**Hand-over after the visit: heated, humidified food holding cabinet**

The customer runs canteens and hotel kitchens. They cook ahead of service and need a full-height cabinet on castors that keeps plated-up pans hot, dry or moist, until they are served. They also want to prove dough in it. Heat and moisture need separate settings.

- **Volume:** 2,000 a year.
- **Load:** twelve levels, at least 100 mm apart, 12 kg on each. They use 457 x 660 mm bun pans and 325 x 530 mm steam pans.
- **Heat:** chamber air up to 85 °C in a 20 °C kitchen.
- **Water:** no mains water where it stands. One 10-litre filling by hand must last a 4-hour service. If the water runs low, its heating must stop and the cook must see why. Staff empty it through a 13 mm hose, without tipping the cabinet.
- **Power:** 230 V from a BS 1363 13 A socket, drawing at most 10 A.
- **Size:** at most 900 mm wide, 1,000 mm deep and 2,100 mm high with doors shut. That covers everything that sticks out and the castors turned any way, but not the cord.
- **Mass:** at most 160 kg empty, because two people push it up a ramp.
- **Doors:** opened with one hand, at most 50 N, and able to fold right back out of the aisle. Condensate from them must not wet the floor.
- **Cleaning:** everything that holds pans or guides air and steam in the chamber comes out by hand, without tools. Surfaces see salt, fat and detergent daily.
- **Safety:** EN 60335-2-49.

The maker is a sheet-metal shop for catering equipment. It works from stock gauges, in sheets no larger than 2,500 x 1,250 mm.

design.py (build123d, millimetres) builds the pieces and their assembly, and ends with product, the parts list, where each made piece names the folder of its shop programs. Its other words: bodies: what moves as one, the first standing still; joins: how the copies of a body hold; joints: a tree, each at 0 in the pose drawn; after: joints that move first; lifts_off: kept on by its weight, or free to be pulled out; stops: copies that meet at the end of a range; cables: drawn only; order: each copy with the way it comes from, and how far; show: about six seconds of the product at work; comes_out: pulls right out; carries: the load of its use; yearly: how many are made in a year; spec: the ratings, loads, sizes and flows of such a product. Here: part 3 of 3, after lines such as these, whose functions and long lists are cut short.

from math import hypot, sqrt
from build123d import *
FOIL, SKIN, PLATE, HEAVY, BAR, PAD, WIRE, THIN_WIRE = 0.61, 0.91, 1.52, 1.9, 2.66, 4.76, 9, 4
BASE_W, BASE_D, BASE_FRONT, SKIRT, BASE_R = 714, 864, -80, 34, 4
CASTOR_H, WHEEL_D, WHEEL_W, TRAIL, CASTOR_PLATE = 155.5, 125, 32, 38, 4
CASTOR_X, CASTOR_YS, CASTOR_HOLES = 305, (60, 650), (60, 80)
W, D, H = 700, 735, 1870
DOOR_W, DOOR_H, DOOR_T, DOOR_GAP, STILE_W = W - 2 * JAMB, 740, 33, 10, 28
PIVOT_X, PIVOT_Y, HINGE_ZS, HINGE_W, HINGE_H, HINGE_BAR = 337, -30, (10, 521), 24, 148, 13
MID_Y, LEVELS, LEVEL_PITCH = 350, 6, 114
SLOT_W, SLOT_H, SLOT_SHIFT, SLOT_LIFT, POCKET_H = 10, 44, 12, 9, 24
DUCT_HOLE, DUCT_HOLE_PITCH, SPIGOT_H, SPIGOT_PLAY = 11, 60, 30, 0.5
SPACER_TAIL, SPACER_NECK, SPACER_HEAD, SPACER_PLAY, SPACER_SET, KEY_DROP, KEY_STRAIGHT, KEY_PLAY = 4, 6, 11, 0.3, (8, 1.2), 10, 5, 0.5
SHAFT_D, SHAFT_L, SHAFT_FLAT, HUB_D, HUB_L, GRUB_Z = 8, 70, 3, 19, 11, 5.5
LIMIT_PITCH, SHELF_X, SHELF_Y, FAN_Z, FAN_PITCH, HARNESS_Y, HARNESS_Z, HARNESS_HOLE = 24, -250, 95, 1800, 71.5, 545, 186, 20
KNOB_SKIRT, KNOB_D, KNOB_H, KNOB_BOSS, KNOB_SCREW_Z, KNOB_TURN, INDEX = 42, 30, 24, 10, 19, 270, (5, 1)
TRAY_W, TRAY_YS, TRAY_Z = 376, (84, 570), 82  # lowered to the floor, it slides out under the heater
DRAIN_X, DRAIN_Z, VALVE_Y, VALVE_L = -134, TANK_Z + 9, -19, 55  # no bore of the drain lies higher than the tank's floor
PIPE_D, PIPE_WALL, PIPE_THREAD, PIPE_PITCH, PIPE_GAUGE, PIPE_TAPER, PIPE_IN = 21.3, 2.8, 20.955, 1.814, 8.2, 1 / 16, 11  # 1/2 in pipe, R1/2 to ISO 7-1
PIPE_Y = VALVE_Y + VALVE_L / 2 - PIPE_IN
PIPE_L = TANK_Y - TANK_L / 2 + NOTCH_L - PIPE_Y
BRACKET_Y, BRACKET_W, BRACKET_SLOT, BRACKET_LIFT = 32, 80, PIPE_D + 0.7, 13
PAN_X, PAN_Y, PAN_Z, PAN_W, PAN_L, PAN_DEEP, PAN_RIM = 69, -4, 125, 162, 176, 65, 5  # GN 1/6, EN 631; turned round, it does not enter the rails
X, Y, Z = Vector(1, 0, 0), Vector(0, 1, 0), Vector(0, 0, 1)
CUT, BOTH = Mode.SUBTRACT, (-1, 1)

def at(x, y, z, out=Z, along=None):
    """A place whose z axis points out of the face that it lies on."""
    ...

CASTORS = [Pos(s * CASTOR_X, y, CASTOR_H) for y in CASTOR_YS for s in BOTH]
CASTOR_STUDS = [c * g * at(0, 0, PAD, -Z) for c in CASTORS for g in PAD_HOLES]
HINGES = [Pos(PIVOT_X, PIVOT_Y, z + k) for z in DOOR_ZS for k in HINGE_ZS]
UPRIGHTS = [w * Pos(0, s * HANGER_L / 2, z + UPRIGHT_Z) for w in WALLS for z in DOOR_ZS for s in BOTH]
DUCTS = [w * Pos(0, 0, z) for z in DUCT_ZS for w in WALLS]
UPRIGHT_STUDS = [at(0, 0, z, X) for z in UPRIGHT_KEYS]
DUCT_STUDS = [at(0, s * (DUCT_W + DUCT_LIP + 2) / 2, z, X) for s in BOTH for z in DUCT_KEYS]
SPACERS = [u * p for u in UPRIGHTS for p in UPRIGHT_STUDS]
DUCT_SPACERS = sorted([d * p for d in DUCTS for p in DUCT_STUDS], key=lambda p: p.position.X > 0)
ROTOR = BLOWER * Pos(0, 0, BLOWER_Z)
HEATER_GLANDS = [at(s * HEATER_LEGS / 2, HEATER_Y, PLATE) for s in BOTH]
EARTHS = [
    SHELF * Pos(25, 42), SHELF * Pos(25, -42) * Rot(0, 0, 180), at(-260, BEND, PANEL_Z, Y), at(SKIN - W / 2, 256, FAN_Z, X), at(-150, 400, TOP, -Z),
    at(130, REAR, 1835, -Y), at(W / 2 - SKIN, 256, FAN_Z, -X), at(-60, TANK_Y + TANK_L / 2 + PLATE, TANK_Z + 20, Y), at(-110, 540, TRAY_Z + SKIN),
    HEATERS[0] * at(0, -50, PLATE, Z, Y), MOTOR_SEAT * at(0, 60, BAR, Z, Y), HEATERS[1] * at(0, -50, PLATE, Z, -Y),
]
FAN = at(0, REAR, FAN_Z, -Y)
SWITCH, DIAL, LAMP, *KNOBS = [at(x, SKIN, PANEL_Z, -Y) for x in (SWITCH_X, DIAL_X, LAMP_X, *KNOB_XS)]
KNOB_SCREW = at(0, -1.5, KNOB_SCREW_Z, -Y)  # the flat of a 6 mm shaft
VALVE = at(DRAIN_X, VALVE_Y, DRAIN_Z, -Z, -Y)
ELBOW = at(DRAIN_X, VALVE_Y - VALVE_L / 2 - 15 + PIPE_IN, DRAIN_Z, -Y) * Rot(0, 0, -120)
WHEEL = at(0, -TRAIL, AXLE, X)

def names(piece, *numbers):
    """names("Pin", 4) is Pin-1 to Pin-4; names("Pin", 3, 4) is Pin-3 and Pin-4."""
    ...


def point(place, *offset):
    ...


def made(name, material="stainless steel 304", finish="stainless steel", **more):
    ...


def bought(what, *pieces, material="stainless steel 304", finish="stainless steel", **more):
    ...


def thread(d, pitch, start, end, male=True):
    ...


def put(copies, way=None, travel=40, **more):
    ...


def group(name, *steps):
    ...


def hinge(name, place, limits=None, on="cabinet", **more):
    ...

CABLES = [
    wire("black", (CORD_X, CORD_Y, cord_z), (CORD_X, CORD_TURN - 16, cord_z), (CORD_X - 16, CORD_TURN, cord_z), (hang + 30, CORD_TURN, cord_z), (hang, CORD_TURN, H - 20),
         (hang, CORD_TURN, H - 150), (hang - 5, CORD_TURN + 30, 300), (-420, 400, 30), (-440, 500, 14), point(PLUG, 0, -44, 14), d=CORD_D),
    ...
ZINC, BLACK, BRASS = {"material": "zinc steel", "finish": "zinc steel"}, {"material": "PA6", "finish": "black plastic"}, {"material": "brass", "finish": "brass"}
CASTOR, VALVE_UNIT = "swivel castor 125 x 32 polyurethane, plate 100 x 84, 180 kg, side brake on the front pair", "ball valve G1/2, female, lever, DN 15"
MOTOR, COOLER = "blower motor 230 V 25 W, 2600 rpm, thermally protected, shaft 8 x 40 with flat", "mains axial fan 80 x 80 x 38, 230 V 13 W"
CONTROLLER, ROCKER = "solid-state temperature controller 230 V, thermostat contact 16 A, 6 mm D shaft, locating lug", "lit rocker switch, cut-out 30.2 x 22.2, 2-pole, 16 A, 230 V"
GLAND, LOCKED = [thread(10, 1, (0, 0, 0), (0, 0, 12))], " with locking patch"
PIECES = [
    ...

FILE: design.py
    *[made(name, "zinc", "chrome") for name in ("Frame leaf", "Door leaf", "Upper handle", "Lower handle")],
    made("Pull", "ABS", "dark grey plastic"), made("Knob", "PC-ABS V0", "black plastic", threads=[thread(3, 0.5, point(KNOB_SCREW), point(KNOB_SCREW, 0, 0, 11), False)]),
    made("Tank gasket", "foam", "red rubber"),  # closed-cell silicone sponge

    *[made(f"{name} gasket", "silicone", "red rubber") for name in ("Motor", "Heater")],
    *[made(f"{name} gasket", "rubber EPDM", "grey rubber") for name in ("Short", "Long")],
    *[made(f"{name} insulation", "foam", "light grey foam") for name in ("Side", "Back", "Roof", "Lid", "Door")],
    bought(CASTOR, "Castor plate", "Castor fork", "Brake pedal", **ZINC), bought(CASTOR, "Castor wheel", material="polyurethane", finish="grey rubber", grams=360),
    bought(VALVE_UNIT, "Drain valve", **BRASS, threads=[thread(PIPE_THREAD, PIPE_PITCH, (s * VALVE_L / 2, 0, 0), (s * (VALVE_L / 2 - 13), 0, 0), False) for s in BOTH]),
    bought(VALVE_UNIT, "Valve lever"),
    bought("elbow hose barb fitting R1/2, hose 13 mm", "Elbow", **BRASS, threads=[thread(PIPE_THREAD, PIPE_PITCH, (0, 0, 0), (0, 0, -15))]),
    bought("gastronorm pan GN 1/6, 65 deep", "Drip pan"),
    bought(MOTOR, "Motor", material="steel", finish="dark grey paint", grams=1400), bought(MOTOR, "Motor shaft"),
    bought("forward-curved stainless blower wheel 140 x 30, bore 8, balanced to G6.3", "Blower wheel", threads=[thread(5, 0.8, (0, SHAFT_D / 2, GRUB_Z), (0, HUB_D / 2, GRUB_Z), False)]),
    bought("V-ring seal VA-8, FKM", "Shaft seal", material="rubber FKM", finish="black rubber"), bought("stainless spacer sleeve 4.3 x 10 x 18", "Motor sleeve"),
    bought(COOLER, "Cooling fan", material="aluminium", finish="black paint", threads=[thread(4, 0.7, point(g), point(g, 0, 0, 10), False) for g in GridLocations(FAN_PITCH, FAN_PITCH, 2, 2)]),
    bought(COOLER, "Fan rotor", **BLACK),
    bought("finned tubular air heater 230 V 600 W, hairpin, M10 glands", "Air heater", threads=[thread(10, 1, point(g, 0, 0, -PLATE), point(g, 0, 0, 12 - PLATE)) for g in HEATER_GLANDS]),
    bought("flat-sided tubular contact heater 230 V 800 W, serpentine", "Water heater"),
    bought("bimetal high-limit thermal cut-out, 150 C, opens when hot, 10 A", "Air limit", material="phenolic", finish="black plastic"),
    bought("bimetal high-limit thermal cut-out, ceramic, 250 C, opens when hot, 10 A", "Water limit", material="ceramic", finish="white plastic"),
    bought("snap-in panel fuse holder with fuse 6.3 x 32, T 12 A, 250 V, double-D hole 13 x 12", "Fuse holder", **BLACK),
    bought(CONTROLLER, "Controller", **BLACK, grams=120, threads=[thread(10, 1, (0, 0, 0), (0, 0, 7))]), bought(CONTROLLER, "Spindle"),
    bought("thermistor temperature probe 6 x 40, M10", "Water probe", threads=GLAND), bought("thermistor temperature probe 6 x 40, plain", "Air probe"),
    bought("silicone grommet for a 10 mm hole, bore 5.6, 2 mm panel", "Probe grommet", material="silicone", finish="red rubber"),
    bought("side-mount float switch 230 V 0.5 A, M10", "Float switch", grams=45, threads=GLAND),
    bought("snap-in dial thermometer 52 mm, 20 to 110 C", "Thermometer", grams=80), bought("capillary bulb of the dial thermometer, 6 x 40", "Thermometer bulb"),
    bought(ROCKER, "Power switch", **BLACK), bought(ROCKER, "Rocker", material="PC", finish="red plastic"),
    bought("snap-in indicator lamp 12 mm, neon, 230 V", "Low-water lamp", material="PC", finish="amber plastic"),
    bought("six-way screw terminal block, 4 mm2, 450 V, 32 A", "Terminal strip", material="PA6", finish="white plastic"),
    bought("crimp ring terminal M5, earth", "Earth terminal", material="copper", finish="tin"),
    bought("right-angle strain relief bushing, double-D hole 22 x 20, cord 11", "Strain relief", **BLACK),
    bought("BS 1363 mains plug, 13 A, 230 V, 2.5 m cord 3 x 1.5 mm2", "Plug", material="PVC", finish="black plastic"),
    bought("nylon snap-in grommet for a 20 mm hole, 1 mm panel", "Liner grommet", **BLACK), bought("nylon snap-in grommet for a 20 mm hole, 2 mm panel", "Base grommet", **BLACK),
    bought("silicone sealing washer 10 x 16 x 2", "Sealing washer", material="silicone", finish="red rubber"),
    bought("nickel-plated copper sealing washer 10 x 16 x 1", "Gland washer", material="copper", finish="nickel"),
    bought("flexible magnet strip 9 x 3", "Short magnet strip", "Long magnet strip", material="magnetic rubber", finish="black rubber"),
    bought("neodymium pot magnet 12 x 4.5 with M4 stud, 45 N", "Latch magnet", material="neodymium", finish="nickel", threads=[thread(4, 0.7, (0, 0, 0), (0, 0, -8))]),
    bought("stainless earthing weld stud M5 x 10, flange 13", "Earth stud", threads=[thread(5, 0.8, (0, 0, 1), (0, 0, 10))]),
    bought("stainless weld stud M8 x 20, wide flange 13", "Castor stud", threads=[thread(8, 1.25, (0, 0, 1), (0, 0, 20))]),
    bought("stainless weld stud M5 x 25, ISO 13918 PT", "Tank stud", threads=[thread(5, 0.8, (0, 0, 1), (0, 0, 25))]),
    bought("stainless blind rivet 3.2 x 6, dome", "Door rivet", "Edge rivet", set=True),
    bought("TAPPING 4.2x9.5", "Under screw"), bought("TAPPING 4.2x9.5 with O-ring under the head", "Tank screw"),
    bought("TAPPING 2.9x6.5", "Limit screw"), bought("TAPPING 2.9x9.5", "Strip screw"), bought("stainless spacer sleeve 4.3 x 7 x 2", "Tank sleeve"),
    bought("ISO7045 M4x6", "Panel screw", "Jamb screw"), bought("ISO7045 M4x8", "Top screw", "Foot screw", "Back screw"), bought("ISO7045 M4x30", "Motor screw"),
    bought("ISO7045 M4x10" + LOCKED, "Frame screw", "Leaf screw", "Plate screw", "Fan screw"), bought("ISO10642 M4x12" + LOCKED, "Strike screw"),
    bought("ISO7045 M4x35" + LOCKED, "Handle screw"), bought("ISO7045 M4x20" + LOCKED, "Short handle screw"),
    bought("ISO4026 M5x6" + LOCKED, "Set screw"), bought("ISO4026 M3x10", "Knob screw"),
    bought("ISO4035 M10x1", "Heater nut", "Probe nut", "Controller nut"), bought("ISO7040 M8", "Castor nut"), bought("ISO10511 M4", "Magnet nut", "Motor nut"),
    bought("stainless serrated flange nut M5", "Earth nut", "Clamp nut", threads=[thread(5, 0.8, (0, 0, 0), (0, 0, 5), False)]),
    bought("stainless grooved pin 8 x 70, half-length grooves, ISO 8745", "Hinge pin"), bought("NYLON M8", "Hinge washer", material="PA6", finish="white plastic"),
]


def share(piece, count, k):
    """The copies of a piece that belong to the k-th of several like units."""
    return names(piece, count * k + 1, count * (k + 1))


DOORS, SIDES, WAYS = ("upper door", "lower door"), ("Left", "Right"), (-X, X)
HANDLES = (["Upper handle-1", "Handle screw-1", "Short handle screw-1"], ["Lower handle-1", "Handle screw-2", "Handle screw-3"])
DOOR_PARTS = {"Door skin": 1, "Door liner": 1, "Door insulation": 1, "Door rivet": 10, "Edge rivet": 4, "Hinge plate": 2, "Door leaf": 2, "Leaf screw": 6, "Hinge cover": 2,
              "Door stile": 1, "Magnet bracket": 1, "Latch magnet": 1, "Magnet nut": 1}
EARTHED = ["Terminal shelf-1", "Terminal shelf-1", "Control panel-1", "Left side-1", "Top cover-1", "Back-1", "Right side-1", "Tank rear-1", "Outer pan-1",
           "Heater plate-1", "Motor plate-1", "Heater plate-2"]
SEAL_SEATS = {"Short": ("Mid rail-1", "Liner roof-1", "Liner floor-1", "Mid rail-1"), "Long": 2 * ("Left liner-1", "Right liner-1")}
WELDS = [
    # Watertight TIG seams along their whole length, corners included, ground flush under the retainers and the spigots
    *[(f"{side} liner-1", other) for side in SIDES for other in ["Base-1", "Liner back-1", "Liner floor-1", "Liner roof-1", "Mid rail-1"]],
    *[("Liner back-1", other) for other in ("Liner floor-1", "Liner roof-1", "Base-1")], ("Liner floor-1", "Base-1"), ("Drip trough-1", "Liner floor-1"),
    ("Blower housing-1", "Liner roof-1"), ("Tank shell-1", "Tank front-1"), ("Tank shell-1", "Tank rear-1"),
    # Watertight TIG too: a ring on the front's outer face; from below, the floor's seam runs on under the tube and round the notch's three edges
    ("Drain tube-1", "Tank front-1"), ("Drain tube-1", "Tank shell-1"),
    # Spot, stitch, stud and cross-wire welds
    *[(part, "Base-1") for part in names("Castor pad", 4) + names("Castor stud", 16) + ["Drain keeper-1"]], *zip(names("Earth stud", len(EARTHED)), EARTHED),
    *[(f"{side} liner-1", f"{side} jamb bar-1") for side in SIDES], ("Terminal shelf-1", "Left liner-1"), *[(spigot, "Liner roof-1") for spigot in names("Duct spigot", 2)],
    *[pair for size, seats in SEAL_SEATS.items() for pair in zip(names(f"{size} retainer", 4), seats)],
    *zip(names("Hanger rail", 24), names("Hanger", 24)), *[(stud, "Tank shell-1") for stud in names("Tank stud", 6)],
    *zip(names("Door stile", 2), names("Door skin", 2)), *[(f"Hinge plate-{k + 1}", f"Door liner-{k // 2 + 1}") for k in range(4)],
]
GLUED = [
    ("Side insulation-1", "Left liner-1"), ("Side insulation-2", "Right liner-1"), ("Back insulation-1", "Liner back-1"),
    *[(blanket, "Liner roof-1") for blanket in names("Roof insulation", 2)], *zip(names("Door insulation", 2), names("Door skin", 2)),
    *zip(names("Door liner", 2), names("Door skin", 2)),  # food-grade silicone seals the seam and the corners
    *[(rail, jamb) for k in range(2) for rail in share("Short gasket", 2, k) for jamb in share("Long gasket", 2, k)],  # the mitres
    *[pair for size in SEAL_SEATS for pair in zip(names(f"{size} magnet strip", 4), names(f"{size} gasket", 4))],  # slid in and shut in by the mitres
]
SNAPS = [
    *[(pull, f"{SIDES[k // 2]} side-1") for k, pull in enumerate(names("Pull", 4))], ("Strain relief-1", "Top cover-1"), ("Fuse holder-1", "Back-1"),
    ("Liner grommet-1", "Liner back-1"), ("Base grommet-1", "Base-1"), *[(grommet, "Blower housing-1") for grommet in names("Probe grommet", 2)],
    *[pair for size in SEAL_SEATS for pair in zip(names(f"{size} gasket", 4), names(f"{size} retainer", 4))],
    *[(part, "Control panel-1") for part in ("Power switch-1", "Thermometer-1", "Low-water lamp-1")], *zip(names("Hinge cover", 4), names("Door leaf", 4)),
]
RESTING = [*[(f"Hanger-{k + 1}", upright) for k in range(24) for upright in share("Upright", 2, k // LEVELS)], ("Tank cover-1", "Liner floor-1"),
           *[("Lid insulation-1", plate) for plate in names("Heater plate", 2)]]
PRESSED = [*zip(names("Hinge pin", 4), names("Frame leaf", 4)), *zip(("Thermometer bulb-1", "Air probe-1"), names("Probe grommet", 2)), ("Shaft seal-1", "Motor shaft-1")]
STAKED = [(spacer, f"{side} liner-1") for kind in ("Spacer", "Duct spacer") for k, side in enumerate(SIDES) for spacer in share(kind, 8, k)]
HUNG = {  # each rises 10 on its keyholes, the first 5 guided, and is pulled off the spacers; the hangers unhook one by one
    **{f"rack {k + 1}": share("Upright", 2, k) + share("Hanger", LEVELS, k) + share("Hanger rail", LEVELS, k) for k in range(4)},
    **{f"duct {k + 1}": [duct] for k, duct in enumerate(names("Upper duct", 2) + names("Lower duct", 2))},
}
HUNG_BY = [place * UPRIGHT_STUDS[1] for place in UPRIGHTS[::2]] + [place * DUCT_STUDS[1] for place in DUCTS]
SPACER_NAMES = dict(zip(SPACERS + DUCT_SPACERS, names("Spacer", 16) + names("Duct spacer", 16)))


def earth_steps(panel):
    """The stud is welded to the bare panel."""
    k = EARTHED.index(panel)
    return [put(panel), *[put(f"Earth {part}-{k + 1}", Plane(EARTHS[k]).z_dir, 15) for part in ("stud", "terminal", "nut")]]


def door_steps(k):
    def own(piece):
        return share(piece, DOOR_PARTS[piece], k)

    rivets = own("Door rivet")
    return [
        group(f"door liner {k + 1}", put(own("Door liner")), put(own("Hinge plate"), -X)),
        group(f"latch {k + 1}", put(own("Magnet bracket")), put(own("Latch magnet"), Y), put(own("Magnet nut"), -Y, 15)),
        group(DOORS[k], put(own("Door skin")), put(own("Door stile"), -X), put(own("Door insulation"), Y), put(f"@door liner {k + 1}", Y),
              put(rivets[:5], Z), put(rivets[5:], -Z), put(own("Edge rivet"), X), put(own("Door leaf"), X), put(own("Leaf screw"), X), put(own("Hinge cover"), X),
              put(HANDLES[k][0], -Y), put(f"@latch {k + 1}", Y, 50), put(HANDLES[k][1:], Y, 70)),
        put(f"@{DOORS[k]}", turn={"at": [PIVOT_X, PIVOT_Y, 0], "axis": [0, 0, 1], "angle": 90}, path=[[0, 0, 32], [0, -80, 0]]),
    ]


def wall_steps(k):
    """Ducts, uprights and hangers of one wall go in through the door openings."""
    s, out = 2 * k - 1, [0, -D, 0]
    unhook = [[0, 0, KEY_DROP], [-60 * s, 0, 0]]
    return [
        put(f"Lower duct-{k + 1}", path=[*unhook, [0, 0, -74], out]), put(f"Upper duct-{k + 1}", path=[*unhook, out]),
        put(share("Upright", 4, k), path=[*unhook, out]),
        *[group(f"hanger {n}", put(f"Hanger-{n}"), put(f"Hanger rail-{n}", -Z)) for n in range(12 * k + 1, 12 * k + 13)],
        put([f"@hanger {n}" for n in range(12 * k + 1, 12 * k + 13)], path=[[0, 0, SLOT_LIFT], [0, -s * SLOT_SHIFT, 0], [-20 * s, 0, 0], out]),
    ]


ORDER = [
    put("Base-1"), put(names("Castor stud", 16), -Z), put(names("Castor pad", 4) + ["Drain keeper-1"], -Z),
    *[group(f"{side} wall", put(f"{side} liner-1"), put(share("Spacer", 8, k) + share("Duct spacer", 8, k), -WAYS[k]), put(f"{side} jamb bar-1", Y)) for k, side in enumerate(SIDES)],
    group("shelf", put("Terminal shelf-1"), put(names("Earth stud", 2), Z)),
    group("roof", put("Liner roof-1"), put("Blower housing-1", Z)),
    group("liner", put("Liner back-1"), put("Liner floor-1", -Y), put("@roof", -Y), put("@Left wall", -X), put("@Right wall", X), put("Mid rail-1", -Y), put("@shelf", Z),
          # The spigots come in by the upper door opening, once the roof's seams to the walls are welded from the chamber and dressed
          *[put(spigot, path=[[0, 0, -SPIGOT_H], [-60 * s, 0, 0], [0, -D, 0]]) for spigot, s in zip(names("Duct spigot", 2), BOTH)],
          put(names("Short retainer", 4) + names("Long retainer", 4), -Y)),
    put("@liner", Z), put("Drip trough-1", -Y),
    *[step for k in range(4) for step in (group(f"castor {k + 1}", put([f"Castor {part}-{k + 1}" for part in ("plate", "fork", "wheel")] + [f"Brake pedal-{k + 1}"] * (k < 2))), put(f"@castor {k + 1}", -Z, 60))],
    *[put([f"Castor nut-{k}" for k, stud in enumerate(CASTOR_STUDS, 1) if s * (abs(stud.position.X) - CASTOR_X) * stud.position.X > 0], path=[[0, 0, -40], [20 * s, 0, 0], [0, 0, -CASTOR_H]]) for s in BOTH],
    group("tank rear", *earth_steps("Tank rear-1")), group("outer pan", *earth_steps("Outer pan-1")),
    group("tank", put("Tank shell-1"), put("Tank front-1", -Y), put("@tank rear", Y), put("Drain tube-1", -Y), put(names("Tank stud", 6), -Z),
          put(names("Sealing washer", 2), -X), put(["Float switch-1", "Water probe-1"], -X), put(names("Probe nut", 2), X),
          put("Spreader plate-1", -Z), put("Water heater-1", -Z), put("Heater clamp-1", -Z), put(names("Clamp bar", 6), -Z), put(names("Clamp nut", 6), -Z),
          put("Water limit-1", -Z), put(names("Limit screw", 5, 6), -Z), put(["Drain valve-1", "Valve lever-1"], -Y), put("Elbow-1", -Y),
          put("Tank gasket-1", Z), put(names("Tank sleeve", 18), Z)),
    put("Liner grommet-1", -Y), put("Base grommet-1", -Z), put("@tank", -Z, 140), put(names("Tank screw", 18), Z),
    put("@outer pan", path=[[0, 0, 1 - TRAY_Z], [0, BASE_D, 0]]), put(names("Pan rail", 2), -Z, 50), put(names("Under screw", 8), -Z),
    put("Drain bracket-1", path=[[0, 0, -BRACKET_LIFT], [-BRACKET_W / 2 - BRACKET_SLOT, 0, 0], [0, 0, -80], [0, -180, 0]]), put(names("Under screw", 9, 10), -Z),
    *[group(f"heater {k + 1}", *earth_steps(f"Heater plate-{k + 1}"), put(share("Gland washer", 2, k), -Z), put(f"Air heater-{k + 1}", -Z), put(share("Heater nut", 2, k), Z), put(f"Air limit-{k + 1}", Z), put(share("Limit screw", 2, k), Z)) for k in range(2)],
    group("motor", put(["Motor-1", "Motor shaft-1"]), put("Shaft seal-1", -Z)),
    group("blower", *earth_steps("Motor plate-1"), put(names("Motor sleeve", 4), Z), put("@motor", Z), put(names("Motor screw", 4), Z), put(names("Motor nut", 4), -Z),
          put("Blower wheel-1", -Z), put("Set screw-1", Y, 12)),
    put(["Motor gasket-1", *names("Heater gasket", 2), *names("Probe grommet", 2)], Z), put(["@blower", "@heater 1", "@heater 2"], Z, 60), put(names("Plate screw", 24), Z),
    put(names("Roof insulation", 2), Z, 80), put("Lid insulation-1", Z, 120), put("Back insulation-1", Y),
    put("Terminal strip-1", Z), put(names("Strip screw", 2), Z), put(names("Earth terminal", 2), Z), put(names("Earth nut", 2), Z),
    *[step for k, side in enumerate(SIDES) for step in (
        put(f"Side insulation-{k + 1}", WAYS[k]), group(f"{side} side", *earth_steps(f"{side} side-1")), put(f"@{side} side", WAYS[k], 60), put(share("Pull", 2, k), WAYS[k]))],
    put(names("Foot screw", 4), -Z),
    group("back", *earth_steps("Back-1"), put(["Cooling fan-1", "Fan rotor-1"], -Y), put(names("Fan screw", 4), Y), put("Fuse holder-1", Y, 70)),
    put("@back", Y, 60), put(names("Back screw", 10), Y),
    group("controls", *earth_steps("Control panel-1"), put(["Power switch-1", "Rocker-1"], -Y), put(["Thermometer-1", "Low-water lamp-1"], -Y),
          *[put([f"Controller-{k}", f"Spindle-{k}"], Y) for k in (1, 2)], put(names("Controller nut", 2), -Y), put(names("Knob", 2), -Y), put(names("Knob screw", 2), -Z, 20)),
    put("@controls", -Y, 70), put(names("Panel screw", 4), -Y),
    put(["Thermometer bulb-1", "Air probe-1"], Z, 60),  # the bulb has gone through the dial's hole ahead of the dial
    group("top", *earth_steps("Top cover-1")), put("@top", Z), put(names("Top screw", 9), Z), put("Strain relief-1", Z), put("Plug-1", Z),
    *wall_steps(0), *wall_steps(1), put("Tank cover-1", path=[[0, 0, 13], [0, -D, 0]]),
    *[group(f"{size} gasket {n}", put(f"{size} gasket-{n}"), put(f"{size} magnet strip-{n}", way, DOOR_H)) for size, way in (("Short", X), ("Long", Z)) for n in range(1, 5)],
    *[group(f"{door} gasket", *[put([f"@{size} gasket {2 * k + n}" for n in (1, 2)], -Y) for size in SEAL_SEATS]) for k, door in enumerate(DOORS)],
    put([f"@{door} gasket" for door in DOORS], -Y),
    put(names("Strike", 2), -Y), put(names("Strike screw", 4) + names("Jamb screw", 8), -Y),
    *[group(f"hinge {n}", put(f"Frame leaf-{n}"), put(f"Hinge pin-{n}", Z, 110), put(f"Hinge washer-{n}", Z, 110)) for n in range(1, 5)],
    put([f"@hinge {n}" for n in range(1, 5)], -Y), put(names("Frame screw", 12), -Y),
    *door_steps(1), *door_steps(0), put("Drip pan-1", -Y, 180),
]

product = {
    "name": "Heated humidified holding cabinet",
    "yearly": 2000,
    "pieces": {name: entry for entries in PIECES for name, entry in entries.items()},
    "bodies": {
        "cabinet": ["Base-1"],
        **{door: HANDLES[k] + [copy for piece, count in DOOR_PARTS.items() for copy in share(piece, count, k)] for k, door in enumerate(DOORS)},
        "air knob": ["Knob-1", "Knob screw-1", "Spindle-1"], "water knob": ["Knob-2", "Knob screw-2", "Spindle-2"],
        "switch": ["Rocker-1"], "valve": ["Valve lever-1"], "pan": ["Drip pan-1"],
        "blower": ["Motor shaft-1", "Shaft seal-1", "Blower wheel-1", "Set screw-1"], "fan": ["Fan rotor-1"],
        **{f"{body} {n}": [f"Castor {part}-{n}"] for body, part in (("swivel", "fork"), ("wheel", "wheel")) for n in range(1, 5)},
        **{f"brake {n}": [f"Brake pedal-{n}"] for n in (1, 2)}, **HUNG,
    },
    "joins": [[a, b, kind] for kind, pairs in (("weld", WELDS), ("glue", GLUED), ("snap", SNAPS), ("rests", RESTING), ("stake", STAKED), ("press", PRESSED)) for a, b in pairs],
    "joints": [
        *[hinge(door, HINGES[2 * k], [0, 180], lifts_off=True, holds_by=[f"Latch magnet-{k + 1}", f"Strike-{k + 1}"]) for k, door in enumerate(DOORS)],
        *[hinge(f"{name} knob", KNOBS[k] * Rot(180, 0, 0), [0, KNOB_TURN], holds_by=[f"Spindle-{k + 1}", f"Controller-{k + 1}"]) for k, name in enumerate(("air", "water"))],
        hinge("switch", SWITCH * at(0, 0, 1.1, -X), [0, 16], holds_by=["Rocker-1", "Power switch-1"]),
        hinge("valve", VALVE * Rot(180, 0, 0), [0, 90], holds_by=["Valve lever-1", "Drain valve-1"]),
        hinge("blower", ROTOR), hinge("fan", FAN),
        {"name": "pan", "type": "slide", "on": "cabinet", "moves": "pan", "at": [PAN_X, PAN_Y, PAN_Z], "axis": [0, -1, 0], "range": [0, 160], "comes_out": True},
        *[{"name": name, "type": "slide", "on": "cabinet", "moves": name, "at": point(stud), "axis": [0, 0, 1], "range": [0, KEY_STRAIGHT], "lifts_off": True,
           **({"after": {f"duct {k - 5}": KEY_STRAIGHT}} if k > 5 else {})} for k, (name, stud) in enumerate(zip(HUNG, HUNG_BY))],
        *[hinge(f"swivel {n}", castor) for n, castor in enumerate(CASTORS, 1)],
        *[hinge(f"wheel {n}", castor * WHEEL, on=f"swivel {n}") for n, castor in enumerate(CASTORS, 1)],
        *[hinge(f"brake {n}", castor * WHEEL, [0, 20], on=f"swivel {n}", holds_by=[f"Brake pedal-{n}", f"Castor fork-{n}"]) for n, castor in enumerate(CASTORS[:2], 1)],
    ],

    "stops": [*[{"joint": door, "at": angle, "between": pair} for k, door in enumerate(DOORS)
                for angle, pair in ((0, [f"Latch magnet-{k + 1}", f"Strike-{k + 1}"]), (180, [f"Hinge cover-{2 * k + 1}", f"Frame leaf-{2 * k + 1}"]))],
              *[{"joint": name, "at": 0, "between": [parts[0], SPACER_NAMES[stud]]} for (name, parts), stud in zip(HUNG.items(), HUNG_BY)],
              {"joint": "pan", "at": 0, "between": ["Drip pan-1", "Outer pan-1"]}],

    "cables": CABLES,
    "order": ORDER,
    "show": [
        {"move": {"valve": 90, "switch": 16}, "seconds": 0.6}, {"light": True, "seconds": 0.3},
        {"move": {"air knob": 190, "water knob": 160, "blower": 720, "fan": 720}, "seconds": 1},
        {"move": {"upper door": 130, "lower door": 100, "blower": 2160, "fan": 2160}, "seconds": 2},
        {"move": {"pan": 110, "blower": 2880, "fan": 2880}, "seconds": 0.8},
        {"move": {"upper door": 0, "lower door": 0, "pan": 0, "blower": 3960, "fan": 3960}, "seconds": 1.6},
    ],
    "carries": [{"on": [f"Hanger-{k}", f"Hanger-{k + 12}"], "newtons": 140} for k in range(1, 13)],
    "spec": {
        "volts": 230, "watts": 2040, "hot": {"Air heater-1": 390, "Air heater-2": 390, "Water heater-1": 200},
        "flows": [{"of": "water", "bar": 0.01, "in": [DRAIN_X, PIPE_Y + PIPE_L - 5, DRAIN_Z], "out": point(ELBOW, 27, 0, 13), "open": {"valve": 0}, "shut": {"valve": 90}, "bore": 10}],
    },
}
